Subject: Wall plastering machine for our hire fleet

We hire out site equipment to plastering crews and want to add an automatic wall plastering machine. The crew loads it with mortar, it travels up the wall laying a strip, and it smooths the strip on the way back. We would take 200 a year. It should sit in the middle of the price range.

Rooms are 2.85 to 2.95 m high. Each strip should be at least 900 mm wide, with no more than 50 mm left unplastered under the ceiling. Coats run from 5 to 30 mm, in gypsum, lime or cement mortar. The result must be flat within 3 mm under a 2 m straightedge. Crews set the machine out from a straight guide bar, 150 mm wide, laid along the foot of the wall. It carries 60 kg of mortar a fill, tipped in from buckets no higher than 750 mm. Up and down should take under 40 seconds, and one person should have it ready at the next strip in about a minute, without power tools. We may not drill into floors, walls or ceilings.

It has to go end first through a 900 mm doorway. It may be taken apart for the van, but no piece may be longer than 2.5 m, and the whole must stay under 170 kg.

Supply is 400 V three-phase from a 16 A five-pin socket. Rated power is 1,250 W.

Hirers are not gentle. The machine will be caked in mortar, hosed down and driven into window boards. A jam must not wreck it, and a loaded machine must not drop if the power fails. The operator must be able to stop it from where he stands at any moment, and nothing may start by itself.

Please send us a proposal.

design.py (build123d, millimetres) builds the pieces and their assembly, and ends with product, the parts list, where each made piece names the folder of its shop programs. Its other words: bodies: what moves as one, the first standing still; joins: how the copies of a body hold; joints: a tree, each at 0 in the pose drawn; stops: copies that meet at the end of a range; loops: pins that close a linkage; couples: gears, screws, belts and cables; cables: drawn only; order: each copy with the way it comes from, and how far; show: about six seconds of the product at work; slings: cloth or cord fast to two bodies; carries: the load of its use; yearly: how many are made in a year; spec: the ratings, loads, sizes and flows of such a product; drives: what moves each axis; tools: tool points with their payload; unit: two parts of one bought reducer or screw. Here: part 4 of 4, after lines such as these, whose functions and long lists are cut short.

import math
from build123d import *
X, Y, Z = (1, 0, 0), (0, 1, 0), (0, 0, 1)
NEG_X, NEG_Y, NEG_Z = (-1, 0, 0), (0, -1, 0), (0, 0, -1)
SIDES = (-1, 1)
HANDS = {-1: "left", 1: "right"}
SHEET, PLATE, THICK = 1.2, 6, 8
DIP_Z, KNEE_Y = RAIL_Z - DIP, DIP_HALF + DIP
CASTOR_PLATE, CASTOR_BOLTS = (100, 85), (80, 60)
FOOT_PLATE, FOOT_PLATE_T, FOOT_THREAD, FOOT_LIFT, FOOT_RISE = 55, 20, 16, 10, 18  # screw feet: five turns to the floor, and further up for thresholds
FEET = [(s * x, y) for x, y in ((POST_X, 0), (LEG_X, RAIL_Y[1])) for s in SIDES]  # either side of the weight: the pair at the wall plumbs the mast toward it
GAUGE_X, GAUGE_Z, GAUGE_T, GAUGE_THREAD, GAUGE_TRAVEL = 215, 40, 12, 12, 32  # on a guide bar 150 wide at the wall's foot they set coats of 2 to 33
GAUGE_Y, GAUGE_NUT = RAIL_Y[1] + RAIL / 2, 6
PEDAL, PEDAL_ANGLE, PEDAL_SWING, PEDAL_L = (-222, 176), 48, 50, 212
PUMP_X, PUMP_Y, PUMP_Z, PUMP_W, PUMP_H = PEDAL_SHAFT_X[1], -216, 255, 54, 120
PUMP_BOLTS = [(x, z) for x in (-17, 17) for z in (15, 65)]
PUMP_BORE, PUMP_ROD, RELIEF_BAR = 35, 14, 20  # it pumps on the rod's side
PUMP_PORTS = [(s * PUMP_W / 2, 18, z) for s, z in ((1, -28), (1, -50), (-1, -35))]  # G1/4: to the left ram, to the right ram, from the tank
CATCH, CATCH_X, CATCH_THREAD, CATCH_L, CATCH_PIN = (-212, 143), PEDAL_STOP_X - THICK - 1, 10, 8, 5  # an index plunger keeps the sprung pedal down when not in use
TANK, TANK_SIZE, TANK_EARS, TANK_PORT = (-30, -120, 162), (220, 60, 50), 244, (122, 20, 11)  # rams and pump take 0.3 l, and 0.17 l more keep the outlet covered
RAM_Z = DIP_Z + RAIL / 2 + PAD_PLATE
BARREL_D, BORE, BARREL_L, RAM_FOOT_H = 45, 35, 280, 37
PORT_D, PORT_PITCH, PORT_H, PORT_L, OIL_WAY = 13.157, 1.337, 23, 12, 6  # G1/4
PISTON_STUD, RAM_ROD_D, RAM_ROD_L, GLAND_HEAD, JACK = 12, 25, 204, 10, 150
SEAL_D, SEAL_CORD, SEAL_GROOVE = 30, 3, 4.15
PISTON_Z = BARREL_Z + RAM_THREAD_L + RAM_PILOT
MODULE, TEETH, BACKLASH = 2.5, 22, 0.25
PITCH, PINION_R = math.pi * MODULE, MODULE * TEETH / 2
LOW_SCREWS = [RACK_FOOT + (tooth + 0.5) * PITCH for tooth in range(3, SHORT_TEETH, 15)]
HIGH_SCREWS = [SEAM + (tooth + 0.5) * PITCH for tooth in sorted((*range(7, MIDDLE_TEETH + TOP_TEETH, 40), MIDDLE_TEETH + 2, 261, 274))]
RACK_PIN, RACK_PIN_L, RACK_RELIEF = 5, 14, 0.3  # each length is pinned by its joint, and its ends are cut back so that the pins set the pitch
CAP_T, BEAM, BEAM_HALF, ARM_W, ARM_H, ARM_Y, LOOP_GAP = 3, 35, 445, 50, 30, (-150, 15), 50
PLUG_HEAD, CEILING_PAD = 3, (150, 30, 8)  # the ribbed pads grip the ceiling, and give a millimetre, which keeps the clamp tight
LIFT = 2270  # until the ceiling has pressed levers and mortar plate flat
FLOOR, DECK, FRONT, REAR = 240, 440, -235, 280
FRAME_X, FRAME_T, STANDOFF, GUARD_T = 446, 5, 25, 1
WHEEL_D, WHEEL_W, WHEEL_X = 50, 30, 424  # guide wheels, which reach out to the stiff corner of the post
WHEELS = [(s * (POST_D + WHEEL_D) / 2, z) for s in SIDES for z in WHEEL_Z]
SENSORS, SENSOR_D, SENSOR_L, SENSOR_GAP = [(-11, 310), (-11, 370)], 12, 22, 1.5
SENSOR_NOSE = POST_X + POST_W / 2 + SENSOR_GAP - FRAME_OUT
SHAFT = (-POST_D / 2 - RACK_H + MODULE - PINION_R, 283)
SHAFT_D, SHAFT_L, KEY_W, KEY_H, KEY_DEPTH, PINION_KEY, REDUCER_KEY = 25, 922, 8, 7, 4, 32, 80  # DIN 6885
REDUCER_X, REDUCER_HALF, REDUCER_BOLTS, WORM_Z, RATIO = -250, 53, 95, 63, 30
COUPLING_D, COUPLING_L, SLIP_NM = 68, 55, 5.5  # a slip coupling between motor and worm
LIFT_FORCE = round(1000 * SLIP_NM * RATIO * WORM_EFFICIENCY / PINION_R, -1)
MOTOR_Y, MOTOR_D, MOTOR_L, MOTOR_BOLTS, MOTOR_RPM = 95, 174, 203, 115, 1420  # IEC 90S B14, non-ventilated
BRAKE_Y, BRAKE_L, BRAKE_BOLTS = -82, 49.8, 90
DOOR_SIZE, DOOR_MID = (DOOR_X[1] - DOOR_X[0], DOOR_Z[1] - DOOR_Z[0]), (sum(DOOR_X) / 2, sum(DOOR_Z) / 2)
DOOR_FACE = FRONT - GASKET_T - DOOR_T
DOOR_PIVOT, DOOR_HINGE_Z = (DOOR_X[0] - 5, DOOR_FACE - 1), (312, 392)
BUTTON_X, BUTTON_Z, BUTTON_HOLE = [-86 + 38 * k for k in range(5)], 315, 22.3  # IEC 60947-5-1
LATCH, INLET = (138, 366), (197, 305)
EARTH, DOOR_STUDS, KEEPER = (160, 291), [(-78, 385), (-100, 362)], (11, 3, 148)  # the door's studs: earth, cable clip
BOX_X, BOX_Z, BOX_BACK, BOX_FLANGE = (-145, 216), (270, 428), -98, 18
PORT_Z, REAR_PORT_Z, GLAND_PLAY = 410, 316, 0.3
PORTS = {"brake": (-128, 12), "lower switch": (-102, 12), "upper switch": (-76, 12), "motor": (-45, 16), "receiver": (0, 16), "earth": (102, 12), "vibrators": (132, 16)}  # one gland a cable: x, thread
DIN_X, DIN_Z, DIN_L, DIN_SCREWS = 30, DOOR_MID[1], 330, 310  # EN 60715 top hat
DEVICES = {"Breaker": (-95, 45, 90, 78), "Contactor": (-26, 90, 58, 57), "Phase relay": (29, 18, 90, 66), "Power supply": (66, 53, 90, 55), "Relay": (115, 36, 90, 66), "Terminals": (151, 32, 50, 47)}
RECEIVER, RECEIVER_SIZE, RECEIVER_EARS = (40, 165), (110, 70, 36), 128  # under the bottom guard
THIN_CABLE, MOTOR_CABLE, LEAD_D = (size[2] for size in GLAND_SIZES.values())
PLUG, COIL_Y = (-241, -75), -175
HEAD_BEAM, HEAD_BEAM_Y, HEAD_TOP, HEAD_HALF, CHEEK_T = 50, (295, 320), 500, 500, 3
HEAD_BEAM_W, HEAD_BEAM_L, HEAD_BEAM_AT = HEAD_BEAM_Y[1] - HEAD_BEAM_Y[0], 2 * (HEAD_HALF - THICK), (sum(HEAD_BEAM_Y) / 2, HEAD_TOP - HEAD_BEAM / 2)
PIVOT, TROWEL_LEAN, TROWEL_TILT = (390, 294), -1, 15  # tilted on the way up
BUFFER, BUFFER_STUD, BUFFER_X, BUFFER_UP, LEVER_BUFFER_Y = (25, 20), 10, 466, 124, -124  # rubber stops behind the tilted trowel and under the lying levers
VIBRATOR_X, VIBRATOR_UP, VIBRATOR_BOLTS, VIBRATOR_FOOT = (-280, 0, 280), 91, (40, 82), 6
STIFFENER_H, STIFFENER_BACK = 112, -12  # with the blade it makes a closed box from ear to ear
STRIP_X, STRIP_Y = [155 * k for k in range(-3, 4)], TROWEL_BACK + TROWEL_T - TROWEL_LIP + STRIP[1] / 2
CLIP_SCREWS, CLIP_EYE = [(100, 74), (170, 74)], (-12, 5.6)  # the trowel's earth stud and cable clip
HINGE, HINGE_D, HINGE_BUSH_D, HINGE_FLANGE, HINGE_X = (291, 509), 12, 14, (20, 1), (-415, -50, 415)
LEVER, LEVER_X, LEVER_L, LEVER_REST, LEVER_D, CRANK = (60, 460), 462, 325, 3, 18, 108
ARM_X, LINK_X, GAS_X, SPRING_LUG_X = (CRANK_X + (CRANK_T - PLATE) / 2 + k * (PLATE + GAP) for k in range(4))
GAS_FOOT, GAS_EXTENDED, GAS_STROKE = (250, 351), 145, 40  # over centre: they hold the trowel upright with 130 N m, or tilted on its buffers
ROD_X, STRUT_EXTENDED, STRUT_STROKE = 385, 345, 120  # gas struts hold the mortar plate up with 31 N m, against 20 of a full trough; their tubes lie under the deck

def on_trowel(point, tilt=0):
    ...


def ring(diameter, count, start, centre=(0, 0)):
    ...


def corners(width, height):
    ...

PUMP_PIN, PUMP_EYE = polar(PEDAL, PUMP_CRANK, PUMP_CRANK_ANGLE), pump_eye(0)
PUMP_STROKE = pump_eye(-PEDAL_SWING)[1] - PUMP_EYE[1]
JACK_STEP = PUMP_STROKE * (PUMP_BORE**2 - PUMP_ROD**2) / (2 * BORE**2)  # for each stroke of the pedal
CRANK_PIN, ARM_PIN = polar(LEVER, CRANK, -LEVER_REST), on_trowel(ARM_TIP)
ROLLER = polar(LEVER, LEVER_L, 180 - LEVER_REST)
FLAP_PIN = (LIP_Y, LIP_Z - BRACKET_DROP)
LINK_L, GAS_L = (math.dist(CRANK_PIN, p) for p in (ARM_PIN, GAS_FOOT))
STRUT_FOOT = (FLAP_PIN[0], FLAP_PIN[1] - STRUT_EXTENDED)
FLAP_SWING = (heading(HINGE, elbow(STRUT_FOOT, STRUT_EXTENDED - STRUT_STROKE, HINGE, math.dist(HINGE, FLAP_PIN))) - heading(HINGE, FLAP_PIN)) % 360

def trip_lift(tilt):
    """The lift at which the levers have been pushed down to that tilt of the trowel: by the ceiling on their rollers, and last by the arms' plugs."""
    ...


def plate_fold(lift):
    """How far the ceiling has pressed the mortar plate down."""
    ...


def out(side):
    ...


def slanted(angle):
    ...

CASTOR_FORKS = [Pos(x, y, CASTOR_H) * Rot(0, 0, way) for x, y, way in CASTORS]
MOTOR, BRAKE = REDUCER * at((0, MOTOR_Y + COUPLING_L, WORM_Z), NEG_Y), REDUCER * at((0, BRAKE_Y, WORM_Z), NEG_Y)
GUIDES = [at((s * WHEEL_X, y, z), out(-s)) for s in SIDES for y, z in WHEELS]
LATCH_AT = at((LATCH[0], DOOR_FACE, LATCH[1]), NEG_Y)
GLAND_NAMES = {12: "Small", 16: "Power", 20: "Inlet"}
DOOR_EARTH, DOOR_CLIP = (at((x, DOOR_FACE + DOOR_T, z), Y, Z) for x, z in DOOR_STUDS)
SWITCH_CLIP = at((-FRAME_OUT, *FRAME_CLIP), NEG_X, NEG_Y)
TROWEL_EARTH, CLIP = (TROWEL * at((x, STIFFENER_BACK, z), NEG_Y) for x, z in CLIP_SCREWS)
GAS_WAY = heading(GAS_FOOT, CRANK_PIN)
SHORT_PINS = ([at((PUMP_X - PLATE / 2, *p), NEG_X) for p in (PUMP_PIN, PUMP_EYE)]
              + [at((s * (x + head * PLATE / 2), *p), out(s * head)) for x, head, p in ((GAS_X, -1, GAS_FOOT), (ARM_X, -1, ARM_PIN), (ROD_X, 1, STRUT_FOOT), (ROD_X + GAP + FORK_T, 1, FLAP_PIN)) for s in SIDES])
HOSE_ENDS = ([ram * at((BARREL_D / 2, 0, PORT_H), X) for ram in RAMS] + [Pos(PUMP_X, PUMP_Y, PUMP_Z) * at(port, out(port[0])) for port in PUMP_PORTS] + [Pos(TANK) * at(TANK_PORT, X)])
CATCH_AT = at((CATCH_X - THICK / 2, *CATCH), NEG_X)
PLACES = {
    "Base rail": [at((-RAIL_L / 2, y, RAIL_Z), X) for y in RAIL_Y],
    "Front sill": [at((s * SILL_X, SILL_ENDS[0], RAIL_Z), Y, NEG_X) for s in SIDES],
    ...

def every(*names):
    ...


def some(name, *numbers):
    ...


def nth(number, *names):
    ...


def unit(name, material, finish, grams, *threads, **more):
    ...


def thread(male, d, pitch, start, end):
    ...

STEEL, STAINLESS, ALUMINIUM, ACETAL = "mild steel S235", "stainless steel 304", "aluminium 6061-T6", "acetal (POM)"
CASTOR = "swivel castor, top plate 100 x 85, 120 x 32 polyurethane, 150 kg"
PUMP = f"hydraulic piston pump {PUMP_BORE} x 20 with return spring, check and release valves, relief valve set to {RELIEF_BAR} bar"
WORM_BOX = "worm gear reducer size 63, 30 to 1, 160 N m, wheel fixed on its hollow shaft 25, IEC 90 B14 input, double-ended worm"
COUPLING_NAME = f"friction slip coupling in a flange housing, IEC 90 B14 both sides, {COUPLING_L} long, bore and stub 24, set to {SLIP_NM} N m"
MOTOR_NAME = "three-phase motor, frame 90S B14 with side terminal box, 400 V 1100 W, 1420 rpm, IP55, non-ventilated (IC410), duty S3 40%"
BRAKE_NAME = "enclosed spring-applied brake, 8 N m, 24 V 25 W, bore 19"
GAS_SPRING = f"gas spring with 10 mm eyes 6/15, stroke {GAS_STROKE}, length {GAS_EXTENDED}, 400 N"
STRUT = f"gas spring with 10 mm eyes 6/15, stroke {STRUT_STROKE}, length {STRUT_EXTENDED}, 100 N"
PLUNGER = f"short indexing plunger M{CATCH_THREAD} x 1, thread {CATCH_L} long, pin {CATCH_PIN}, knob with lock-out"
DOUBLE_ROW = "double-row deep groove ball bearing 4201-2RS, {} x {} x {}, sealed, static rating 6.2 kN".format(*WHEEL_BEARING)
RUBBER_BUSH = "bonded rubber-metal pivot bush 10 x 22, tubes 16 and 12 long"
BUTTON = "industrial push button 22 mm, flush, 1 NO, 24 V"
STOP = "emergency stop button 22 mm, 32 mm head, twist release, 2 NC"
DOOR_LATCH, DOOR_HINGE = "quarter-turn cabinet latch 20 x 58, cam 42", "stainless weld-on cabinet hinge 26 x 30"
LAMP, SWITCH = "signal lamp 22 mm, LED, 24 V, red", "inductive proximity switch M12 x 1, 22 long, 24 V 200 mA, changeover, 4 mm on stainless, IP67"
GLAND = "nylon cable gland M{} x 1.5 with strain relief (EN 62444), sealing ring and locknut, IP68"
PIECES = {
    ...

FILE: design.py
    "Ram seal": {"bought": f"ORING {SEAL_D}x{SEAL_CORD}", "material": "rubber NBR"},
    "Castor plate": unit(CASTOR, "zinc steel", "zinc steel", 280),
    "Castor fork": unit(CASTOR, "zinc steel", "zinc steel", 380),
    "Castor wheel": unit(CASTOR, "polyurethane", "#c0282a plastic", 300),
    "Screw foot": unit("levelling foot M16 x 60, fixed base 80, 800 kg", "zinc steel", "black plastic", 190, thread(True, FOOT_THREAD, 2, 0, 60)),
    "Pump": unit(PUMP, "steel", "black paint", 1700, *(thread(False, 6, 1, (x, PUMP_W / 2, z), (x, PUMP_W / 2 - 10, z)) for x, z in PUMP_BOLTS),
                 *(thread(False, PORT_D, PORT_PITCH, (x, y, z), (x - math.copysign(PORT_L, x), y, z)) for x, y, z in PUMP_PORTS)),
    "Oil tank": unit("hydraulic oil tank 0.55 l with breather filler and G1/4 outlet, steel", "steel", "black paint", 470, thread(False, PORT_D, PORT_PITCH, TANK_PORT, (TANK_PORT[0] - PORT_L, *TANK_PORT[1:]))),
    "Pump piston": unit(PUMP, "steel", "chrome", 140),
    "Release lever": unit(PUMP, "steel", "black paint", 25),
    "Catch body": unit(PLUNGER, "steel", "blackened steel", 16, thread(True, CATCH_THREAD, 1, 0, -CATCH_L)),
    "Catch knob": unit(PLUNGER, "steel", "black plastic", 9),
    "Rack pin": unit(f"slotted spring pin ISO 8752 {RACK_PIN} x {RACK_PIN_L}", "spring steel", "zinc steel", 1.3),
    "Arm plug": unit(f"ribbed tube plug {ARM_W} x {ARM_H}", "pa6", "black plastic", 9),
    "Ceiling pad": unit("ribbed rubber anti-vibration pad {} x {} x {}".format(*CEILING_PAD), "rubber", "black rubber", 40),
    "Buffer": unit("rubber buffer {} x {}, one stud M6 x {}".format(*BUFFER, BUFFER_STUD), "rubber", "black rubber", 20, thread(True, 6, 1, 0, -BUFFER_STUD)),
    "Pivot bush": unit(RUBBER_BUSH, "zinc steel", "black rubber", 10),
    "Pivot sleeve": unit(RUBBER_BUSH, "zinc steel", "zinc steel", 9),
    "Reducer washer": unit("heavy washer DIN 7349 M8, 8.4 x 21 x 4", "zinc steel", "zinc steel", 9),
    "Hose fitting": unit("swaged hydraulic hose end, swivelling male R1/4, bore 6, 200 bar", "zinc steel", "zinc steel", 40, thread(True, PORT_D, PORT_PITCH, 0, -9)),
    **{name: unit("knurled blind rivet nut M6, small countersunk head, sheet 0.5-3, stainless", STAINLESS, "stainless steel", 3.5, thread(False, 6, 1, -6, -14)) for name in ("Rivet nut", "Splice nut", "Vibrator nut")},
    "Wheel bearing inner": unit(DOUBLE_ROW, "steel", "steel", 17),
    "Wheel bearing outer": unit(DOUBLE_ROW, "steel", "steel", 36),
    "Wheel circlip": unit("shaft circlip DIN 471 12 x 1, groove 11.5 x 1.1", "spring steel", "blackened steel", 0.6, flexible=True),
    "Bore circlip": unit("bore circlip DIN 472 32 x 1.2, groove 33.7", "spring steel", "blackened steel", 2.2, flexible=True),
    "Pin circlip": unit("shaft circlip DIN 471 10 x 1, groove 9.6 x 1.1", "spring steel", "blackened steel", 0.5, flexible=True),
    **{name: unit("split spring washer DIN 127 B, M6", "spring steel", "zinc steel", 0.8) for name in ("End lock", "Vibrator lock")},
    "End washer": unit("large washer ISO 7093 M6, 6.4 x 18 x 1.6", "stainless steel", "stainless steel", 2.8),
    "Hinge bush": unit("flanged dry-running polymer bush 12 x 14 x 9, flange 20 x 1", "pa6", "dark grey plastic", 0.5),
    "Lever bush": unit("flanged sintered bush 20 x 24 x 16, flange 28 x 2", "sintered bronze", "bronze", 17),
    "Pinion key": unit(f"parallel key DIN 6885 A 8 x 7 x {PINION_KEY}", "steel C45", "steel", 13),
    "Reducer key": unit(f"parallel key DIN 6885 A 8 x 7 x {REDUCER_KEY}", "steel C45", "steel", 34),
    "Standoff": unit("hexagon standoff M5 x 25, male-female, steel", "zinc steel", "zinc steel", 10, thread(True, 5, 0.8, 0, -6), thread(False, 5, 0.8, STANDOFF, STANDOFF - 12)),
    "Limit switch": unit(SWITCH, "brass", "nickel", 20, thread(True, SENSOR_D, 1, SENSOR_NOSE, SENSOR_NOSE + SENSOR_L)),
    "Switch nut": unit(SWITCH, "brass", "nickel", 4, thread(False, SENSOR_D, 1, 0, 4)),
    "Reducer": unit(WORM_BOX, "aluminium", "#4a6c9b paint", 3900, *(thread(False, 8, 1.25, (REDUCER_HALF, y, z), (REDUCER_HALF - 14, y, z)) for y, z in ring(REDUCER_BOLTS, 4, 45)),
                    *(thread(False, 5, 0.8, (x, BRAKE_Y, z), (x, BRAKE_Y + 9, z)) for x, z in ring(BRAKE_BOLTS, 3, 90, (0, WORM_Z)))),
    "Worm wheel": unit(WORM_BOX, "bronze", "bronze", 1550),
    "Worm": unit(WORM_BOX, "steel", "steel", 750),
    "Motor": unit(MOTOR_NAME, "aluminium", "#4a6c9b paint", 9000, *(thread(False, 8, 1.25, (x, y, 0), (x, y, -14)) for x, y in ring(MOTOR_BOLTS, 4, 45))),
    "Motor rotor": unit(MOTOR_NAME, "steel", "steel", 3500),
    "Coupling housing": unit(COUPLING_NAME, "aluminium", "aluminium", 1250),
    "Slip coupling": unit(COUPLING_NAME, "steel", "blackened steel", 1200),
    "Brake": unit(BRAKE_NAME, "steel", "zinc steel", 1790),
    "Brake disc": unit(BRAKE_NAME, "steel", "black", 144),
    "Vibrator": unit("vibration motor 400 V three-phase 30 W, 2800 rpm, 200 N, thermally protected, IP65", "aluminium", "#b8202a paint", 1300),
    "Gas spring tube": unit(GAS_SPRING, "steel", "black paint", 60),
    "Gas spring rod": unit(GAS_SPRING, "steel", "chrome", 32),
    "Strut tube": unit(STRUT, "steel", "zinc steel", 95),
    "Strut rod": unit(STRUT, "steel", "chrome", 55),
    "Cable clip": unit("lined cable clamp for 8 to 9 mm, M5 eye", "zinc steel", "zinc steel", 4),
    "Device rail": unit(f"top-hat rail EN 60715 35 x 7.5, {DIN_L} long", "zinc steel", "zinc steel", 115),
    "Panel stud": unit("stainless stud ISO 13918 PT, M5 x 10", STAINLESS, "stainless steel", 1.3, thread(True, 5, 0.8, 0.8, 10)),
    "Earth lug": unit("ring terminal M5, 1.5 mm2", "copper", "tin", 0.6),
    "Breaker": unit("motor-protective circuit breaker 400 V, 2.5-4 A, for top-hat rail", "pa6", "light grey plastic", 290),
    "Contactor": unit("reversing mini contactor pair 400 V 9 A, coils 24 V 3 W, interlocked, for top-hat rail", "pa6", "dark grey plastic", 480),
    "Phase relay": unit("phase-sequence and phase-failure relay 400 V, for top-hat rail", "pa6", "light grey plastic", 80),
    "Relay": unit("three-pole latching relay 400 V 6 A, coil 24 V, for top-hat rail", "pa6", "light grey plastic", 160),
    "Power supply": unit("power supply 230 V to 24 V 2.5 A 60 W, fused, for top-hat rail", "pc", "light grey plastic", 300),
    "Terminals": unit("terminal block, 8 ways with earth, 2.5 mm2, for top-hat rail", "pa6", "grey plastic", 80),
    "Receiver": unit("hoist radio receiver 24 V 3 W, up and down relays, fail-safe stop relay, IP65", "pc", "black plastic", 260),
    "Handset": unit("hoist radio handset, cordless: start, hold-to-run up and down, stop button, magnet back, IP65", "pa6", "black plastic", 110),
    "Wall leaf": unit(DOOR_HINGE, STAINLESS, "stainless steel", 9),
    "Door leaf": unit(DOOR_HINGE, STAINLESS, "stainless steel", 5),
    "Latch": unit(DOOR_LATCH, "zinc", "chrome", 28, thread(True, 16, 1, 0, -8)),
    "Latch nut": unit(DOOR_LATCH, "zinc steel", "zinc steel", 3, thread(False, 16, 1, 0, 3)),
    "Latch handle": unit(DOOR_LATCH, "zinc", "chrome", 22, thread(True, 6, 1, -8.1, -14.1)),
    "Latch cam": unit(DOOR_LATCH, "zinc steel", "zinc steel", 13, thread(False, 6, 1, -8.1, -14.1)),
    "Power lamp": unit(LAMP, "pc", "#b8202a plastic", 17, thread(True, 22, 1.5, 0, -20)),
    "Lamp nut": unit(LAMP, "pa6", "black plastic", 2, thread(False, 22, 1.5, 0, 5)),
    "Button body": unit(BUTTON, "zinc", "chrome", 25, thread(True, 22, 1.5, 0, -14)),
    "Vibrator button": unit(BUTTON, "pc", "#e6dfc0 plastic", 3),
    "Down button": unit(BUTTON, "pc", "black plastic", 3),
    "Up button": unit(BUTTON, "pc", "#14784a plastic", 3),
    "Button contacts": unit(BUTTON, "pa6", "grey plastic", 22, thread(False, 22, 1.5, 0, -13)),
    "Stop body": unit(STOP, "zinc", "chrome", 25, thread(True, 22, 1.5, 0, -14)),
    "Stop button": unit(STOP, "pa6", "#e03038 plastic", 9),
    "Stop contacts": unit(STOP, "pa6", "grey plastic", 32, thread(False, 22, 1.5, 0, -13)),
    **{f"{name} gland": unit(GLAND.format(size), "pa6", "white plastic", size - 8, thread(True, size, 1.5, 0, -8)) for size, name in GLAND_NAMES.items()},
    **{f"{name} gland nut": unit(GLAND.format(size), "pa6", "white plastic", size / 10, thread(False, size, 1.5, 0, 5)) for size, name in GLAND_NAMES.items()},
    "Mains plug": unit("mains plug with 30 mA residual-current trip and phase inverter, three-phase, neutral and earth, 400 V 16 A", "pvc", "#17694c plastic", 260),
}


def pin(number):
    """A link pin with its circlip: the short ones first, then those of cranks and rollers."""
    return [every("Short pin", "Long pin")[number - 1], f"Pin circlip-{number}"]


def clamp_strip(number):
    """One of the apron's strips with its screws and nuts."""
    holes = range(1 + len(STRIP_X) * (number - 1), 1 + len(STRIP_X) * number)
    return [f"Apron strip-{number}", *some("Strip screw", *holes), *some("Strip nut", *holes)]


PAIR = [(k + 1, s, HANDS[s]) for k, s in enumerate(SIDES)]
BUTTONS = ["Vibrator button", "Down button", "Up button", "Stop button"]
BODIES = {
    "base": every("Base rail", "Front sill", "Rear sill", "Sill slope", "Sill dip", "Sill cap", "Castor pad", "Saddle", "Foot plate", "Gauge bracket", "Pump bracket", "Pedal lug", "Pump", "Pump screw",
                  "Foot leg", "Catch lug", "Catch body", "Handset", "Pump gusset", "Tank lug", "Oil tank", "Tank screw", "Castor plate", "Castor bolt", "Thickness nut", "Ram foot", "Ram screw", "Hose fitting", "Ram barrel", "Ram gland") + some("Ram seal", 1, 2),
    "mast": every("Ram piston", "Ram rod", "Thrust plate", "Rod screw", "Post spigot", "Top spigot", "Left lower post", "Right lower post", "Left upper post", "Right upper post", "Post bush", "Bush screw",
                  "Splice nut", "Splice screw", "Stop lug", "Short rack", "Middle rack", "Top rack", "Rivet nut", "Rack screw", "Rack pin", "Post cap", "Top beam", "Ceiling arm", "Arm plug", "Ceiling pad", "Loop bar") + some("Ram seal", 3, 4),
    "pedal": every("Pedal shaft", "Pedal rail", "Pedal rung", "Pedal tread", "Pedal stop", "Pump crank") + pin(1),
    "pump link": every("Pump link"),
    "pump piston": every("Pump piston") + pin(2),
    "release": every("Release lever"),
    "catch": every("Catch knob"),
    "cross shaft": every("Cross shaft", "Pinion", "Pinion key", "Reducer key", "Set screw", "Shaft spacer", "Shaft bearing inner", "Worm wheel"),
    "rotor": every("Worm", "Slip coupling", "Motor rotor", "Brake disc"),
    "trowel": every("Trowel", "Trowel stiffener", "Trowel arm", "Trowel ear", "Vibrator", "Vibrator nut", "Vibrator lock", "Vibrator screw") + some("Clip screw", 1, 2) + ["Cable clip-1", "Earth lug-3"]
              + some("Clinch nut", 6, 7) + every("Pivot bush") + clamp_strip(2) + pin(5) + pin(6),
    "mortar plate": every("Mortar plate", "Plate ear", "Hinge rod", "Rod bracket", "Bracket screw", "Bracket nut", "Apron") + some("End washer", 1, 2) + some("End lock", 1, 2) + some("End screw", 1, 2)
                    + clamp_strip(1) + pin(9) + pin(10),
    "door": every("Door", "Door leaf", "Latch", "Latch nut", "Power lamp", "Lamp nut", "Button body", "Stop body", "Button contacts", "Stop contacts")
            + some("Panel stud", 1, 2) + some("Panel nut", 1, 2) + ["Earth lug-2", "Cable clip-3"],
    "latch": every("Latch handle", "Latch cam"),
    **{name.lower(): every(name) for name in BUTTONS},
    **{f"castor {k}": nth(k, "Castor fork") for k in range(1, 5)},
    **{f"castor wheel {k}": nth(k, "Castor wheel") for k in range(1, 5)},
    **{f"screw foot {k}": nth(k, "Screw foot") for k in range(1, 5)},
    **{f"guide wheel {k}": nth(k, "Guide wheel", "Wheel bearing outer") for k in range(1, 9)},
}
for k, s, hand in PAIR:
    BODIES[f"{hand} lever"] = nth(k, "Lever shaft", "Lever tube", "Roller fork", "Lever crank") + nth(k + 2, "End washer", "End lock", "End screw") + pin(10 + k) + pin(12 + k)
    BODIES.update({f"{hand} {name.lower()}": nth(k, name) for name in ("Trip roller", "Trowel link", "Gas spring tube", "Gas spring rod", "Strut tube", "Strut rod")})
    BODIES[f"{hand} thickness screw"] = nth(k, "Thickness screw", "Thickness stop")
BODIES["carriage"] = [copy for copy in every(*PLACES) if not any(copy in body for body in BODIES.values())]


def joint(kind, moves, on, point, axis, name=None, **more):
    return {"name": name or moves, "type": kind, "on": on, "moves": moves, "at": tuple(point), "axis": tuple(axis), **more}


def hinge_x(moves, on, x, point, **more):
    return joint("hinge", moves, on, (x, *point), X, **more)


JOINTS = [
    joint("slide", "mast", "base", (0, 0, PISTON_Z), Z, "jack", range=(0, JACK)),
    joint("slide", "carriage", "mast", (0, 0, SHAFT[1]), Z, "lift", range=(0, LIFT)),
    hinge_x("cross shaft", "carriage", 0, SHAFT),
    joint("hinge", "rotor", "carriage", MOTOR.position, Y),
    hinge_x("trowel", "carriage", 0, PIVOT, range=(0, TROWEL_TILT)),  # cocked by hand at the levers, tripped by the ceiling, held both ways by the gas springs
    hinge_x("mortar plate", "carriage", 0, HINGE, range=(0, FLAP_SWING), holds_by="load"),  # the struts' gas keeps it steep for the whole climb; the ceiling folds it over the last 100
    hinge_x("pedal", "base", 0, PEDAL, range=(-PEDAL_SWING, 0), after={"catch": CATCH_PIN}, holds_by=["Catch knob-1", "Pedal stop-1"]),  # the pump's spring lifts it after each stroke
    joint("slide", "catch", "base", CATCH_AT.position, NEG_X, range=(0, CATCH_PIN)),
    hinge_x("pump link", "pedal", PUMP_X + PLATE, PUMP_PIN),
    joint("slide", "pump piston", "base", (PUMP_X, *PUMP_EYE), Z, range=(0, PUMP_STROKE)),
    joint("hinge", "release", "base", PLACES["Release lever"][0].position, NEG_Y, range=(0, 90), holds_by=["Pump-1", "Release lever-1"]),
    joint("hinge", "door", "carriage", (*DOOR_PIVOT, DOOR_MID[1]), NEG_Z, range=(0, 160), after={"latch": 90}, holds_by="hand"),
    joint("hinge", "latch", "door", LATCH_AT.position, Y, range=(0, 90), holds_by=["Latch-1", "Latch handle-1"]),
    *(joint("slide", name.lower(), "door", PLACES[name][0].position, Y, range=(0, 4)) for name in BUTTONS),
    *(joint("hinge", f"castor {k}", "base", place.position, Z) for k, place in enumerate(CASTOR_FORKS, 1)),
    *(joint("hinge", f"castor wheel {k}", f"castor {k}", place.position, place.z_axis.direction) for k, place in enumerate(PLACES["Castor wheel"], 1)),
    *(joint("hinge", f"guide wheel {k}", "carriage", place.position, X) for k, place in enumerate(GUIDES, 1)),
    # The feet run down to the floor; five turns more lift the castors off it and plumb the mast
    *(joint("screw", f"screw foot {k}", "base", (x, y, DIP_Z), NEG_Z, pitch=2, range=(-180 * FOOT_RISE, 180 * FOOT_LIFT)) for k, (x, y) in enumerate(FEET, 1)),
]
LOOPS = [{"between": ["pump link", "pump piston"], "at": (PUMP_X, *PUMP_EYE), "axis": X}]

for k, s, hand in PAIR:
    JOINTS += [
        hinge_x(f"{hand} lever", "carriage", s * WHEEL_X, LEVER),
        hinge_x(f"{hand} trip roller", f"{hand} lever", s * LEVER_X, ROLLER),
        hinge_x(f"{hand} strut tube", "carriage", s * ROD_X, STRUT_FOOT),
        joint("slide", f"{hand} strut rod", f"{hand} strut tube", (s * ROD_X, *FLAP_PIN), Z, range=(-STRUT_STROKE, 0)),
        hinge_x(f"{hand} trowel link", f"{hand} lever", s * LINK_X, CRANK_PIN),
        hinge_x(f"{hand} gas spring tube", "carriage", s * GAS_X, GAS_FOOT),
        joint("slide", f"{hand} gas spring rod", f"{hand} gas spring tube", (s * GAS_X, *CRANK_PIN), slanted(GAS_WAY), range=(GAS_EXTENDED - GAS_STROKE - GAS_L, GAS_EXTENDED - GAS_L)),
        joint("screw", f"{hand} thickness screw", "base", (s * GAUGE_X, GAUGE_Y, GAUGE_Z), Y, pitch=1.75, range=[e * 180 * GAUGE_TRAVEL / 1.75 for e in SIDES]),
    ]
    LOOPS += [{"between": [f"{hand} strut rod", "mortar plate"], "at": (s * ROD_X, *FLAP_PIN), "axis": X},
              {"between": [f"{hand} trowel link", "trowel"], "at": (s * LINK_X, *ARM_PIN), "axis": X},
              {"between": [f"{hand} gas spring rod", f"{hand} lever"], "at": (s * GAS_X, *CRANK_PIN), "axis": X}]


def joined(how, host, *guests):
    return [[guest, host, how] for guest in guests]


# Frames are MIG welded, stainless pieces TIG welded (309L filler on mild steel), hinge leaves and latch keeper spot welded, panel studs stud welded.
# Everything shakes, so screws without a spring washer or lock nut are set with threadlocker.
JOINS = [
    *joined("weld", "Base rail-1", *every("Front sill", "Pedal lug", "Catch lug", "Pump bracket", "Pump gusset", "Tank lug")),
    *joined("weld", "Pump bracket-1", *every("Pump gusset")),
    *joined("weld", "Base rail-2", *every("Rear sill", "Gauge bracket", "Foot leg")),
    *joined("weld", "Pedal shaft-1", *every("Pedal rail", "Pedal stop", "Pump crank")),
    *joined("weld", "Pedal rung-1", "Pedal tread-1"),
    *joined("weld", "Top beam-1", *every("Post cap"), *some("Ceiling arm", 1, 2)),
    *joined("weld", "Head beam-1", *every("Side frame", "Beam end", "Hinge lug")),
    *joined("weld", "Cross member-2", *every("Spring lug", "Strut lug")),
    *joined("weld", "Front wall-1", *every("Wall leaf", "Latch keeper")),
    *joined("weld", "Control box-1", *every("Box end"), *some("Panel stud", 3, 4, 5)),
    *joined("weld", "Door-1", *every("Door leaf"), *some("Panel stud", 1, 2)),
    *joined("weld", "Trowel-1", *every("Trowel stiffener", "Trowel ear")),
    *joined("weld", "Trowel stiffener-1", *every("Trowel arm", "Trowel ear")),
    *joined("weld", "Mortar plate-1", *every("Plate ear")),
    *joined("press", "Front wall-1", *some("Clinch nut", 1, 2), *every("Box stud")),
    *joined("press", "Rear wall-1", *some("Clinch nut", 3, 4, 5)),
    *joined("press", "Bottom guard-1", *some("Clinch nut", 8, 9, 10)),
    *joined("press", "Trowel stiffener-1", *some("Clinch nut", 6, 7)),
    *joined("crimp", "Trowel stiffener-1", *every("Vibrator nut")),
    *joined("snap", "Device rail-1", *every(*DEVICES)),
    *joined("glue", "Front wall-1", "Door gasket-1"),
    *joined("glue", "Front wall-1", *every("Control box", "Box end")),  # the box's rim is bedded all round in polyurethane sealant
    *joined("glue", "Deck-1", *every("Post wiper")),
    *joined("glue", "Top beam-1", *every("Ceiling pad")),
    *joined("magnet", "Base rail-1", "Handset-1"),
    *joined("rests", "Deck-1", "Mains plug-1"),
    *([f"Wheel bearing outer-{k}", f"Guide wheel-{k}", "press"] for k in range(1, 9)),
    *([bush, lug, "press"] for bush, lug in zip(every("Hinge bush"), every("Hinge lug"))),
    *([plug, arm, "press"] for plug, arm in zip(every("Arm plug"), 2 * every("Ceiling arm"))),
    *([dowel, length, "press"] for dowel, length in zip(every("Rack pin"), every("Short rack", "Middle rack", "Top rack"))),
]
LOW_HOLES = {k: range(1 + len(LOW_SCREWS) * (k - 1), 1 + len(LOW_SCREWS) * k) for k in (1, 2)}
HIGH_HOLES = {k: range(LOW_HOLES[2].stop + len(HIGH_SCREWS) * (k - 1), LOW_HOLES[2].stop + len(HIGH_SCREWS) * k) for k in (1, 2)}
SPIGOT_NUTS = {k: some("Splice nut", 2 * k - 1, 2 * k, 4 * k + 1, 4 * k + 2) for k in (1, 2)}
TOP_NUTS = {k: some("Splice nut", 4 * k + 3, 4 * k + 4) for k in (1, 2)}
STRIP_NUTS = {k: clamp_strip(k)[-len(STRIP_X):] for k in (1, 2)}
JOINS += [*joined("press", "Mortar plate-1", *STRIP_NUTS[1]), *joined("press", "Trowel-1", *STRIP_NUTS[2])]
for k, s, hand in PAIR:
    JOINS += [
        *joined("crimp", f"Post spigot-{k}", *SPIGOT_NUTS[k]),
        *joined("crimp", f"Top spigot-{k}", *TOP_NUTS[k]),
        *joined("weld", f"Front sill-{k}", *nth(2 * k - 1, "Sill slope", "Sill cap"), f"Castor pad-{k}"),
        *joined("weld", f"Rear sill-{k}", *nth(2 * k, "Sill slope", "Sill cap"), f"Castor pad-{k + 2}"),
        *joined("weld", f"Sill dip-{k}", *some("Sill slope", 2 * k - 1, 2 * k), *nth(k, "Saddle", "Foot plate")),
        *joined("weld", f"Foot leg-{k}", f"Foot plate-{k + 2}"),
        *joined("weld", f"Pedal rail-{k}", *every("Pedal rung")),
        *joined("weld", f"Post spigot-{k}", f"Thrust plate-{k}"),
        *joined("weld", f"Post cap-{k}", f"Top spigot-{k}"),
        *joined("weld", f"Loop bar-{k}", *some("Ceiling arm", 2, 3)),
        *joined("weld", f"{hand.title()} lower post-1", f"Stop lug-{k}"),
        *joined("weld", f"{hand.title()} upper post-1", f"Stop lug-{k + 2}"),
        *joined("weld", f"Cross member-{k}", *every("Side frame", "Reducer plate")),
        *joined("weld", f"Side frame-{k}", *nth(k, "Trowel seat", "Lever seat")),
        *joined("weld", f"Beam end-{k}", f"Trowel seat-{k}"),
        *joined("weld", f"Lever tube-{k}", *nth(k, "Lever shaft", "Roller fork")),
        *joined("crimp", f"{hand.title()} lower post-1", *some("Rivet nut", *LOW_HOLES[k])),
        *joined("crimp", f"{hand.title()} upper post-1", *some("Rivet nut", *HIGH_HOLES[k])),
        *joined("press", f"Pivot block-{k}", *some("Lever bush", 2 * k - 1, 2 * k)),
        *joined("press", f"Trowel ear-{k}", f"Pivot bush-{k}"),
    ]


def put(what, way=Z, travel=300):
    return {"put": [what] if isinstance(what, str) else what, "from": way, "travel": travel}


def swing_in(what, *moves):
    return {"put": [what] if isinstance(what, str) else what, "path": moves}


def along_axis(names, travel=30, sense=1):
    """Screws, nuts and pins, each along its own axis; those that point the same way share a step."""
    steps = {}
    for copy in names:
        name, _, number = copy.rpartition("-")
        steps.setdefault(tuple(round(sense * v, 6) + 0 for v in PLACES[name][int(number) - 1].z_axis.direction), []).append(copy)
    return [put(group_of, way, travel) for way, group_of in steps.items()]


def pinned(*numbers):
    return [step for n in numbers for step in along_axis(pin(n)[:1], 20 if n <= len(SHORT_PINS) else 38) + along_axis(pin(n)[1:], 6, -1)]


def pinned_from_above(*numbers):
    return [swing_in(copy, tuple(SHORT_PINS[n - 1].z_axis.direction * reach), (0, 0, 300)) for n in numbers for copy, reach in zip(pin(n), (35, -12))]


def group(name, first, *steps):
    return {"group": name, "steps": [{"put": [first] if isinstance(first, str) else first}, *steps]}


def both(steps):
    return [step for k, s, hand in PAIR for step in steps(k, s, hand)]


BASE_ORDER = [
    {"put": every("Base rail")},
    *both(lambda k, s, hand: [
        group(f"{hand} sill", f"Sill dip-{k}", put(some("Sill slope", 2 * k - 1, 2 * k), out(s)), put(nth(k, "Front sill", "Rear sill"), out(s)), *along_axis(some("Sill cap", 2 * k - 1, 2 * k)),
              put(f"Saddle-{k}"), put([f"Foot plate-{k}", *some("Castor pad", k, k + 2)], NEG_Z)),
        put(f"@{hand} sill", out(s))]),
    put(every("Foot leg"), NEG_Z), put(some("Foot plate", 3, 4), NEG_Z), put(every("Gauge bracket"), Y), put("Pump bracket-1"), put(every("Pump gusset", "Tank lug"), Y, 100),
    group("pedal", "Pedal rung-1", put("Pedal tread-1", X), put("Pedal rail-1", NEG_X), put("Pedal rung-2", X), put("Pedal rail-2", X), put("Pedal shaft-1", slanted(PEDAL_ANGLE)),
          put("Pedal lug-1", NEG_X), put(["Pedal lug-2", "Pedal stop-1", "Pedal lug-3"], X), put("Pump crank-1", X)),
    put("@pedal", NEG_Y), put("Catch lug-1", NEG_Z), put(every("Catch body", "Catch knob"), NEG_X, 30),
    *(put(nth(k, "Castor plate", "Castor fork", "Castor wheel"), NEG_Z) for k in range(1, 5)),
    *(swing_in(every("Castor bolt")[k::4], (0, 0, -13), (u / 2, v / 2, 0), (0, 0, -200)) for k, (u, v) in enumerate(corners(*CASTOR_BOLTS))),
    put(every("Screw foot"), NEG_Z, 70),
    *both(lambda k, s, hand: [group(f"{hand} gauge", f"Thickness screw-{k}", put(f"Thickness nut-{k}", NEG_Y, 60)), put(f"@{hand} gauge", Y, 60)]), *along_axis(every("Thickness stop")),
    put(every("Pump", "Pump piston", "Release lever"), NEG_Y), *along_axis(every("Pump screw")), put("Pump link-1", NEG_Y), *pinned(1, 2), put("Oil tank-1"), put(every("Tank screw")),
    put(every("Ram foot")), *along_axis(every("Ram screw")), *along_axis(every("Hose fitting"), 15), put(some("Ram seal", 1, 2)), put(every("Ram barrel")),
    *both(lambda k, s, hand: [
        group(f"{hand} ram", f"Ram piston-{k}", put(f"Ram seal-{k + 2}", NEG_Z), put(f"Ram rod-{k}")), put(f"@{hand} ram"), put(f"Ram gland-{k}"),
        group(f"{hand} lower post", f"{hand.title()} lower post-1", put(f"Stop lug-{k}", out(s)), *along_axis(some("Rivet nut", *LOW_HOLES[k])), put(f"Short rack-{k}", NEG_Y),
              *along_axis(some("Rack screw", *LOW_HOLES[k]) + some("Rack pin", k)), put(f"Post bush-{k}", NEG_Z), *along_axis(some("Bush screw", 2 * k - 1, 2 * k))),
        put(f"@{hand} lower post", Z, 400),
        group(f"{hand} spigot", f"Post spigot-{k}", put(f"Thrust plate-{k}", NEG_Z), *along_axis(SPIGOT_NUTS[k])), put(f"@{hand} spigot")]),
    *along_axis(every("Rod screw"), 220), *along_axis(some("Splice screw", 1, 2, 3, 4)),
]
PANEL_ORDER = group(
    "panel", "Front wall-1", *along_axis(some("Clinch nut", 1, 2)), put(every("Box stud"), NEG_Y), put("Latch keeper-1", Y),
    group("door", "Door-1", put(some("Panel stud", 1, 2), Y), *(put(nth(k, "Door leaf", "Wall leaf"), NEG_Y) for k in (1, 2))), put("@door", NEG_Y),
    put("Door gasket-1", X, 330),
    put(nth(1, "Power lamp", "Inlet gland"), NEG_Y), put(every("Latch", "Latch handle"), NEG_Y),
    *(put([body, f"{cap}-1"], NEG_Y) for body, cap in zip(every("Button body", "Stop body"), BUTTONS)),
    put(nth(1, "Lamp nut", "Latch nut", "Inlet gland nut") + ["Earth lug-2", "Cable clip-3"], Y), put(some("Panel nut", 1, 2) + ["Latch cam-1"], Y), put(every("Button contacts", "Stop contacts"), Y),
    group("box", "Control box-1", put("Box end-1", NEG_Z), put("Box end-2"), put(some("Panel stud", 3, 4, 5), NEG_Y), put(every("Power gland")[:-1] + every("Small gland")[:-1], Y),
          put(every("Power gland nut")[:-1] + every("Small gland nut")[:-1], NEG_Y), put(["Device rail-1", "Earth lug-1"], NEG_Y), put(some("Panel nut", 3, 4, 5), NEG_Y),
          put(every(*DEVICES), NEG_Y)),
    put("@box", Y), put(every("Box nut"), Y))
FRAME_ORDER = group(
    "carriage", every("Cross member"), put("Reducer plate-1"), put(every("Spring lug", "Strut lug")), *both(lambda k, s, hand: [put(f"Side frame-{k}", out(s)), put(f"Lever seat-{k}", out(s))]),
    group("head beam", "Head beam-1", *both(lambda k, s, hand: [put(f"Beam end-{k}", out(s))]), put(every("Hinge lug"), NEG_Y)), put("@head beam"),
    *along_axis(every("Trowel seat"), 150), *along_axis(some("Buffer", 1, 2), 150), *along_axis(every("Hinge bush"), 12),
    *(step for k, guide in enumerate(GUIDES, 1) for way in [tuple(guide.z_axis.direction)] for step in (
        group(f"guide {k}", f"Guide wheel-{k}", put(nth(k, "Wheel bearing inner", "Wheel bearing outer"), way, 30), put(f"Bore circlip-{k}", way, 15),
              *along_axis(nth(k, "Wheel pin"), 40, -1), put(f"Wheel circlip-{k}", way, 15)),
        put(f"@guide {k}", way, 25))),
    *along_axis(every("Wheel nut")), *along_axis(every("Side pad", "Limit switch", "Pinion guard") + ["Cable clip-2"], 100), *along_axis(every("Pad screw", "Switch nut", "Cup screw") + ["Clip screw-3"]),
    group("drive", every("Reducer", "Worm wheel", "Worm"),
          group("motor", every("Motor", "Motor rotor"), *along_axis(every("Motor stud")), put(every("Coupling housing", "Slip coupling"), NEG_Y)),
          put("@motor", Y), *along_axis(every("Motor nut"), 18), put(every("Brake", "Brake disc"), NEG_Y), *along_axis(every("Brake screw"), 70)),
    swing_in("@drive", (-6, 0, 0), (0, 0, 400)), *along_axis(every("Reducer washer")), *along_axis(every("Reducer screw")),
    group("bottom guard", "Bottom guard-1", *along_axis(some("Clinch nut", 8, 9, 10)), put("Receiver-1", NEG_Z), *along_axis(every("Receiver screw", "Receiver nut"))),
    put("@bottom guard", NEG_Z), *along_axis(every("Guard screw")))
CARRIAGE_ORDER = [
    FRAME_ORDER, put("@carriage", Z, 500),
    group("shaft", "Cross shaft-1", *along_axis(every("Pinion key", "Reducer key"))), put("@shaft", X, 1000),
    *both(lambda k, s, hand: [
        group(f"{hand} pinion", f"Pinion-{k}", *along_axis(nth(k, "Set screw"), 10)), put(f"@{hand} pinion", out(s), 120), put(f"Shaft spacer-{k}", out(s), 80),
        group(f"{hand} bearing", f"Bearing housing-{k}", put(nth(k, "Shaft bearing inner", "Shaft bearing outer"), out(-s), 30)), put(f"@{hand} bearing", out(s), 60)]),
    *along_axis(every("Housing screw")),
    PANEL_ORDER, put("@panel"),
    group("rear wall", "Rear wall-1", *along_axis(some("Clinch nut", 3, 4, 5)), put(["Power gland-4", "Small gland-5"], Y), put(["Power gland nut-4", "Small gland nut-5"], NEG_Y)),
    put("@rear wall", Y), *along_axis(every("Wall screw")),
    *(put(nth(k, "Gas spring tube", "Gas spring rod")) for k in (1, 2)), *(put(nth(k, "Strut tube", "Strut rod")) for k in (1, 2)), *pinned_from_above(3, 4, 7, 8),
    group("trowel", "Trowel stiffener-1", *along_axis(some("Clinch nut", 6, 7)), put("Trowel-1", Y), *along_axis(STRIP_NUTS[2]), put(every("Trowel arm", "Trowel ear"), NEG_Y), *along_axis(every("Vibrator nut")),
          *both(lambda k, s, hand: [put(nth(k, "Pivot bush", "Pivot sleeve"), out(s), 40)]),
          put(every("Vibrator"), NEG_Y), *along_axis(every("Vibrator lock"), 80), *along_axis(every("Vibrator screw"), 80), *along_axis(["Earth lug-3", "Cable clip-1"]), *along_axis(some("Clip screw", 1, 2))),
    put("@trowel", Y, 400), put("Left cheek-1", NEG_X), put("Wing cheek-1", X), *along_axis(every("Cheek screw", "Pivot bolt"), 50), *along_axis(every("Pivot nut")),
    put(every("Trowel link")), *pinned_from_above(5, 6),
    group("deck", "Deck-1", put(every("Post wiper"), NEG_Z)), swing_in("@deck", (0, 0, 55), (0, -0.8, 0), (0, 0, 250)), *along_axis(every("Deck screw"), 12), put(some("Buffer", 3, 4)),
    *both(lambda k, s, hand: [
        group(f"{hand} block", f"Pivot block-{k}", *along_axis(some("Lever bush", 2 * k - 1, 2 * k))), put(f"@{hand} block", out(-s), 60), *along_axis(every("Block screw")[k - 1::2]),
        group(f"{hand} lever", f"Lever shaft-{k}", put(f"Lever tube-{k}", slanted(180 - LEVER_REST)), put(f"Roller fork-{k}", NEG_Y), put(f"Trip roller-{k}"), *pinned(12 + k)),
        put(f"Lever crank-{k}", Z, 100), put(f"@{hand} lever", out(s), 100), *along_axis(nth(k + 2, "End washer")), *along_axis(nth(k + 2, "End lock")),
        *along_axis(nth(k + 2, "End screw"))]),
    *pinned(11, 12),
    group("mortar plate", "Mortar plate-1", *along_axis(STRIP_NUTS[1]), put(every("Plate ear", "Rod bracket"), NEG_Z), *along_axis(every("Bracket screw")), *along_axis(every("Bracket nut"))),
    put("@mortar plate"), put("Hinge rod-1", NEG_X, 1100), *along_axis(some("End washer", 1, 2)), *along_axis(some("End lock", 1, 2)), *along_axis(some("End screw", 1, 2)), *pinned(9, 10),
    put("Apron-1"), *along_axis(every("Apron strip")), *along_axis(every("Strip screw")),
    *along_axis(every("Standoff")),
    *both(lambda k, s, hand: [
        group(f"{hand} cover", f"Side cover-{k}", put(some("Corner bumper", 2 * k - 1, 2 * k), out(-s)), *along_axis(some("Bumper screw", 2 * k - 1, 2 * k))), put(f"@{hand} cover", out(s))]),
    *along_axis(every("Cover screw")),
]
MAST_ORDER = [
    *both(lambda k, s, hand: [
        group(f"{hand} upper post", f"{hand.title()} upper post-1", put(f"Stop lug-{k + 2}", Y), *along_axis(some("Rivet nut", *HIGH_HOLES[k])), put(f"Middle rack-{k}", NEG_Y), put(f"Top rack-{k}", NEG_Y),
              *along_axis(some("Rack screw", *HIGH_HOLES[k]) + some("Rack pin", k + 2, k + 4))),
        put(f"@{hand} upper post")]),
    group("top beam", "Top beam-1", *both(lambda k, s, hand: [put(f"Ceiling arm-{k}", out(s))]), put(every("Loop bar"), X), put("Ceiling arm-3", X), put(every("Post cap"), NEG_Z), put(every("Top spigot"), NEG_Z),
          *along_axis(TOP_NUTS[1] + TOP_NUTS[2]), *along_axis(every("Arm plug", "Ceiling pad"))),
    put("@top beam"), *along_axis(every("Splice screw")[4:]),
]


def cable(d, finish, *stretches):
    """Through points on bodies; at each point it heads from the one before to the one after."""
    points = [(body, p) for body, *on_body in stretches for p in on_body]
    spots = [Vector(p) for _, p in points]
    legs = [(b - a).normalized() for a, b in zip(spots, spots[1:])]
    ways = [legs[0], *((a + b).normalized() for a, b in zip(legs, legs[1:])), legs[-1]]
    return {"d": d, "finish": finish, "through": [[body, p, tuple(way)] for (body, p), way in zip(points, ways)]}


def through_port(name, wall=BOX_BACK, z=PORT_Z):
    return [(PORTS[name][0], wall + y, z) for y in (-15, -9, 25, 31)]


def through_clip(clip, shift=0):
    return [tuple((clip * Pos(x, CLIP_EYE[0] + shift, CLIP_EYE[1])).position) for x in (-15, 0, 15)]


def hose_end(number):
    """The mouth of a hose fitting, and a point straight on."""
    return [tuple((HOSE_ENDS[number - 1] * Pos(0, 0, reach)).position) for reach in (32, 40)]


DOOR_LOOP = [(-124, -186, 300), (-132, -200, 345), (-132, -208, 390), (-120, -222, 398)]


def door_wire(number, device, shift, colour):
    """From a device round the door's hinge side to the back of a lamp or button."""
    y, z, x = -158 - 3 * number, 288 + 3 * number, BUTTON_X[number]
    return cable(2.5, f"{colour} rubber", ("carriage", terminal(device, shift), *((DEVICES[device][0] + shift - run, y, 292) for run in (25, 55)), (-70, y, 292), (-100, y, 292), *DOOR_LOOP),
                 ("door", *through_clip(DOOR_CLIP, 1.5 * (number - 2))[::-1], (-110, -208, z + 26), (-102, -183, z + 6), *([(x - 20, -181, z + 4)] if number else []), (x, DOOR_FACE + 49, BUTTON_Z - 6)))


def terminal(name, shift=0, side=-1):
    """Under a device on the rail, or on top of it."""
    x, _, height, _ = DEVICES[name]
    return (x + shift, BOX_BACK - 36, DIN_Z + side * height / 2)


def jumper(left, right, lane):
    """Along the floor of the box, from one device to another."""
    start, end = DEVICES[left][0] + 10, DEVICES[right][0] - 10
    steps = 1 + (end - start) // 25
    return cable(4, "black rubber", ("carriage", terminal(left), *((start + (end - start) * k / steps, BOX_BACK - 24 - 4 * lane, BOX_Z[0] + 14) for k in range(steps + 1)), terminal(right)))


def over_breaker(port, shift):
    """From the top of the contactors to a gland beyond the breaker."""
    start, x = terminal("Contactor", shift, 1), PORTS[port][0]
    return [start, (start[0] - 3, start[1] - 2, PORT_Z - 14), (x + 12, BOX_BACK - 32 + (x - start[0]) / 8, PORT_Z), *through_port(port)]


def coil_turn(half, radius, z):
    """One turn of the lead on the deck, from its right end round to the front right."""
    y = COIL_Y
    return [(half + radius, y, z), (half, y + radius, z), (half - 60, y + radius, z), (60 - half, y + radius, z), (-half, y + radius, z), (-half - radius, y, z), (-half, y - radius, z),
            (60 - half, y - radius, z), (half - 60, y - radius, z), (half, y - radius, z)]


LAYERS = [DECK + LEAD_D * (k + 0.5) + 0.5 * (k + 1) for k in range(4)]
LEAD = [(DEVICES["Terminals"][0] + 21, BOX_BACK - 30, DIN_Z - 12), (INLET[0], FRONT + 45, INLET[1] + 8), *((INLET[0], FRONT + y, INLET[1]) for y in (16, 9, -27, -34)),
        (INLET[0] + 25, FRONT - 62, INLET[1] + 45), (INLET[0] + 75, FRONT - 40, DECK), (305, FRONT + 10, LAYERS[3]),
        *coil_turn(275, 42, LAYERS[3])[:5], *coil_turn(275, 42, LAYERS[2])[5:], *coil_turn(275, 44, LAYERS[2])[:5], *coil_turn(275, 46, LAYERS[1])[5:],
        *coil_turn(275, 46, LAYERS[1])[:5], *coil_turn(275, 50, LAYERS[0])[5:], *coil_turn(275, 48, LAYERS[0])[:3],
        (0, COIL_Y + 10, LAYERS[0]), (-180, COIL_Y - 15, LAYERS[1]), (PLUG[0], COIL_Y + 20, DECK + 60), (PLUG[0], PLUG[1] - 45, DECK + 57), (PLUG[0], PLUG[1] - 30, DECK + 56)]
VIBRATOR_LEAD = on_trowel((STIFFENER_BACK - 38, VIBRATOR_UP - 38))

product = {
    "name": "Automatic wall plastering machine",
    "yearly": 200,
    "pieces": PIECES,
    "bodies": BODIES,
    "joins": JOINS,
    "joints": JOINTS,
    "loops": LOOPS,
    "stops": [
        {"joint": "jack", "at": 0, "between": ["Ram piston-1", "Ram foot-1"]},
        {"joint": "jack", "at": JACK, "between": ["Ram piston-1", "Ram gland-1"]},
        {"joint": "lift", "at": 0, "between": ["Side frame-1", "Stop lug-1"]},
        {"joint": "lift", "at": LIFT, "between": ["Side frame-1", "Stop lug-3"]},
        {"joint": "trowel", "at": 0, "between": ["Lever tube-1", "Buffer-3"]},
        {"joint": "trowel", "at": TROWEL_TILT, "between": ["Trowel stiffener-1", "Buffer-1"]},
        *({"joint": "mortar plate", "at": end, "between": ["Strut rod-1", "Strut tube-1"]} for end in (0, FLAP_SWING)),
        {"joint": "pedal", "at": 0, "between": ["Pedal stop-1", "Base rail-1"]},
        {"joint": "pedal", "at": -PEDAL_SWING, "between": ["Pump piston-1", "Pump-1"]},
    ],
    # Pinions and wheels run on from the short racks and lower posts over the lengths above them
    "couples": [
        *({"follows": "cross shaft", "drive": "lift", "ratio": -math.degrees(1 / PINION_R), "between": nth(k, "Pinion", "Short rack")} for k in (1, 2)),
        *({"follows": f"guide wheel {k}", "drive": "lift", "between": [f"Guide wheel-{k}", f"{HANDS[-1 if k <= len(WHEELS) else 1].title()} lower post-1"], "friction": True} for k in range(1, 9)),
        {"follows": "rotor", "drive": "cross shaft", "ratio": RATIO, "between": ["Worm-1", "Worm wheel-1"], "unit": True},
    ],
    "drives": [
        # In a jam the coupling slips between motor and worm. The brake is on its load side, and holds the carriage through teeth and keys only.
        {"joint": "lift", "by": ["Motor-1", "Motor rotor-1"], "rated": LIFT_FORCE, "peak": LIFT_FORCE,
         "speed": round(MOTOR_RPM / 60 / RATIO * TEETH * PITCH), "brake": True},
        # Both rams, pumped by foot and by no controller: rated at 270 N on the pedal's outer rung and a stroke a second, peak at the relief valve, the check valve for a brake
        {"joint": "jack", "by": ["Ram barrel-1", "Ram piston-1"], "rated": 3000, "peak": round(RELIEF_BAR / 10 * math.pi * BORE**2 / 2, -2), "speed": round(JACK_STEP), "brake": True},
    ],
    # The mortar lies on plate, apron and trowel, which all hang on the head beam
    "tools": [{"on": "Head beam-1", "at": (0, HEAD_BEAM_AT[0], HEAD_TOP), "payload_kg": 60}],
    "carries": [{"on": ["Head beam-1"], "newtons": 600}],
    "slings": [["Apron-1", "mortar plate", "trowel"]],
    # 400 V three-phase, 3 A: residual-current plug, orange lead 5 x 1.5, gland, terminals, motor-protective breaker, phase relay.
    #   Lift motor, 2.7 A (14 A starting): reversing contactors, cable 4 x 1.
    #   Three vibrators, 0.1 A each: latching relay, fed from the contactors so that they shake only while the lift runs; cable 4 x 1, looped from one to the next.
    # 24 V, 2.5 A: power supply on one phase and neutral; then, in series, the phase relay, the stop button and the receiver's stop relay. Each cuts every coil and the brake.
    #   Phase relay: shut only in the right phase order, so that up is up. Stop relay: opens at the handset's stop or a lost signal, and shuts only at its start button.
    #   Up and down, on the door or on the handset (receiver, cable 7 x 0.5): a contactor stays in only while its button is held. Nothing latches or starts by itself.
    #   Lower and upper limit switch: each in series with its contactor's coil, cables 4 x 0.25. Vibrator button: steps the latching relay.
    #   Brake, 1 A: auxiliary contacts of both contactors, cable 2 x 0.5.
    "cables": [
        cable(LEAD_D, "#f2571c rubber", ("carriage", *LEAD)),
        cable(MOTOR_CABLE, "black rubber", ("carriage", terminal("Contactor", -12, 1), (-42, -128, 398), *through_port("motor"), (-60, -10, 390), (-128, 40, 348), (-135, SHAFT[0] + MOTOR_Y + COUPLING_L + 62, 346))),
        cable(MOTOR_CABLE, "grey rubber", ("carriage", terminal("Contactor", 26, 1), (0, -128, 398), *through_port("receiver"), (20, 60, 385), (38, 150, 320), (*RECEIVER, FLOOR + 35), (*RECEIVER, FLOOR + 14))),
        cable(THIN_CABLE, "black rubber", ("carriage", *over_breaker("brake", -38), (-146, -56, 400), (-170, -72, 385), (-176, -112, 365), (-178, -172, 355), (REDUCER_X + 51.5, -190, 346))),
        *(cable(THIN_CABLE, "grey rubber", ("carriage", *over_breaker(name, 4 * e - 26), (PORTS[name][0] - 20, -44 + 3 * e, 414),
                                            (-155, -44 + 3 * e, 418), (-200, -100 + 3 * e, 414), (-350, -160 + 3 * e, 402), (-430, -168, 376 + 2.3 * e), (-455, -148, 371 + 2.3 * e),
                                            *through_clip(SWITCH_CLIP, 2.3 * e)[::-1], (-471, -58, 371 + 2.3 * e), (-470, y - 22, z + 12 * (1 - e)), (-460, y - SENSOR_D / 2, z)))
          for e, name, (y, z) in zip(SIDES, ("lower switch", "upper switch"), SENSORS)),
        cable(MOTOR_CABLE, "black rubber", ("carriage", terminal("Relay", 12, 1), *through_port("vibrators"), (132, -30, 406), (132, 225, 320), *through_port("vibrators", REAR, REAR_PORT_Z)),
              ("trowel", (124, 345, 312), (122, 368, 338), *through_clip(CLIP), (230, 364, 344), (VIBRATOR_X[2] - 12, VIBRATOR_LEAD[0] + 9, VIBRATOR_LEAD[1]))),
        *(cable(MOTOR_CABLE, "black rubber", ("trowel", (b - 12, *VIBRATOR_LEAD), (b - 70, 341, 344), (a + 70, 341, 344), (a + 12, *VIBRATOR_LEAD))) for a, b in zip(VIBRATOR_X, VIBRATOR_X[1:])),
        *(jumper(a, b, lane) for lane, (a, b) in enumerate((("Breaker", "Terminals"), ("Breaker", "Contactor"), ("Breaker", "Phase relay"), ("Breaker", "Power supply"), ("Contactor", "Relay"),
                                                            ("Phase relay", "Power supply"), ("Contactor", "Power supply")))),
        door_wire(0, "Power supply", 6, "red"), door_wire(1, "Relay", 8, "white"), door_wire(2, "Contactor", 18, "black"), door_wire(3, "Contactor", 32, "grey"), door_wire(4, "Phase relay", 0, "brown"),
        *(cable(2.5, "blue rubber", ("door", (a, DOOR_FACE + 50, BUTTON_Z + 4), ((a + b) / 2, DOOR_FACE + 58, BUTTON_Z + 4), (b, DOOR_FACE + 50, BUTTON_Z + 4))) for a, b in zip(BUTTON_X, BUTTON_X[1:])),
        cable(THIN_CABLE, "green rubber", ("carriage", (EARTH[0] + 6, BOX_BACK - 4, EARTH[1]), (185, -114, 298), (203, -117, 330), (200, -120, 380), (165, -146, 412), (114, -138, 412), *through_port("earth"),
                                           (102, -30, 406), (102, 225, 320), *through_port("earth", REAR, REAR_PORT_Z)),
              ("trowel", (100, 345, 308), (100, 368, 335), tuple((TROWEL_EARTH * Pos(0, -6, 2)).position))),
        cable(3, "green rubber", ("carriage", terminal("Terminals", 12), (164, -124, 304), (EARTH[0], BOX_BACK - 4, EARTH[1] + 6))),
        cable(3, "green rubber", ("carriage", (EARTH[0] - 6, BOX_BACK - 4, EARTH[1]), (150, -150, 284), (60, -168, 282), (-60, -174, 282), (-100, -176, 284), *DOOR_LOOP),
              ("door", *through_clip(DOOR_CLIP)[::-1], (-96, -228, 338), (-80, -230, 352), tuple((DOOR_EARTH * Pos(-6, 0, 2)).position))),
        cable(11, "black rubber", ("base", *hose_end(3), (366, -164, 224), (352, -116, 220), (300, -75, 210), (100, -25, 175), (-250, 0, RAM_Z + PORT_H), *hose_end(1)[::-1])),
        cable(11, "black rubber", ("base", *hose_end(4), (366, -164, 205), (352, -120, 200), (305, -90, 188), (270, -48, 172), (300, -4, RAM_Z + PORT_H), *hose_end(2)[::-1])),
        cable(11, "black rubber", ("base", *hose_end(5), (168, -170, 212), (162, -128, 188), *hose_end(6)[::-1])),
    ],
    # The gasket is stuck on with the door open; the reducer's screws and the pinions' set screws are tightened once the shaft runs in both bearings
    "order": [*BASE_ORDER, put("Handset-1"), *CARRIAGE_ORDER, *MAST_ORDER, put("Mains plug-1")],
    "show": [
        {"move": {"catch": CATCH_PIN, **{f"screw foot {k}": 180 * FOOT_LIFT for k in range(1, 5)}}, "seconds": 0.4},
        *(step for stroke in (1, 2, 3) for step in ({"move": {"pedal": -PEDAL_SWING}, "seconds": 0.25}, {"move": {"pedal": 0, "jack": stroke * JACK_STEP}, "seconds": 0.25})),
        {"move": {"catch": 0, "trowel": TROWEL_TILT}, "seconds": 0.6},
        {"move": {"lift": trip_lift(TROWEL_TILT)}, "seconds": 2},
        *({"move": {"lift": trip_lift(tilt), "trowel": tilt, "mortar plate": plate_fold(trip_lift(tilt))}, "seconds": 0.25, "steady": True} for tilt in (11, 7)),
        {"move": {"lift": LIFT, "trowel": 0, "mortar plate": plate_fold(LIFT)}, "seconds": 0.3},
        {"move": {"lift": trip_lift(11), "mortar plate": 0}, "seconds": 0.3},
        {"move": {"lift": 0}, "seconds": 2},
        {"move": {"release": 90}, "seconds": 0.3},
        {"move": {"jack": 0}, "seconds": 0.4},
    ],
    "spec": {"grams": 140000, "volts": 400, "watts": 1250},
}
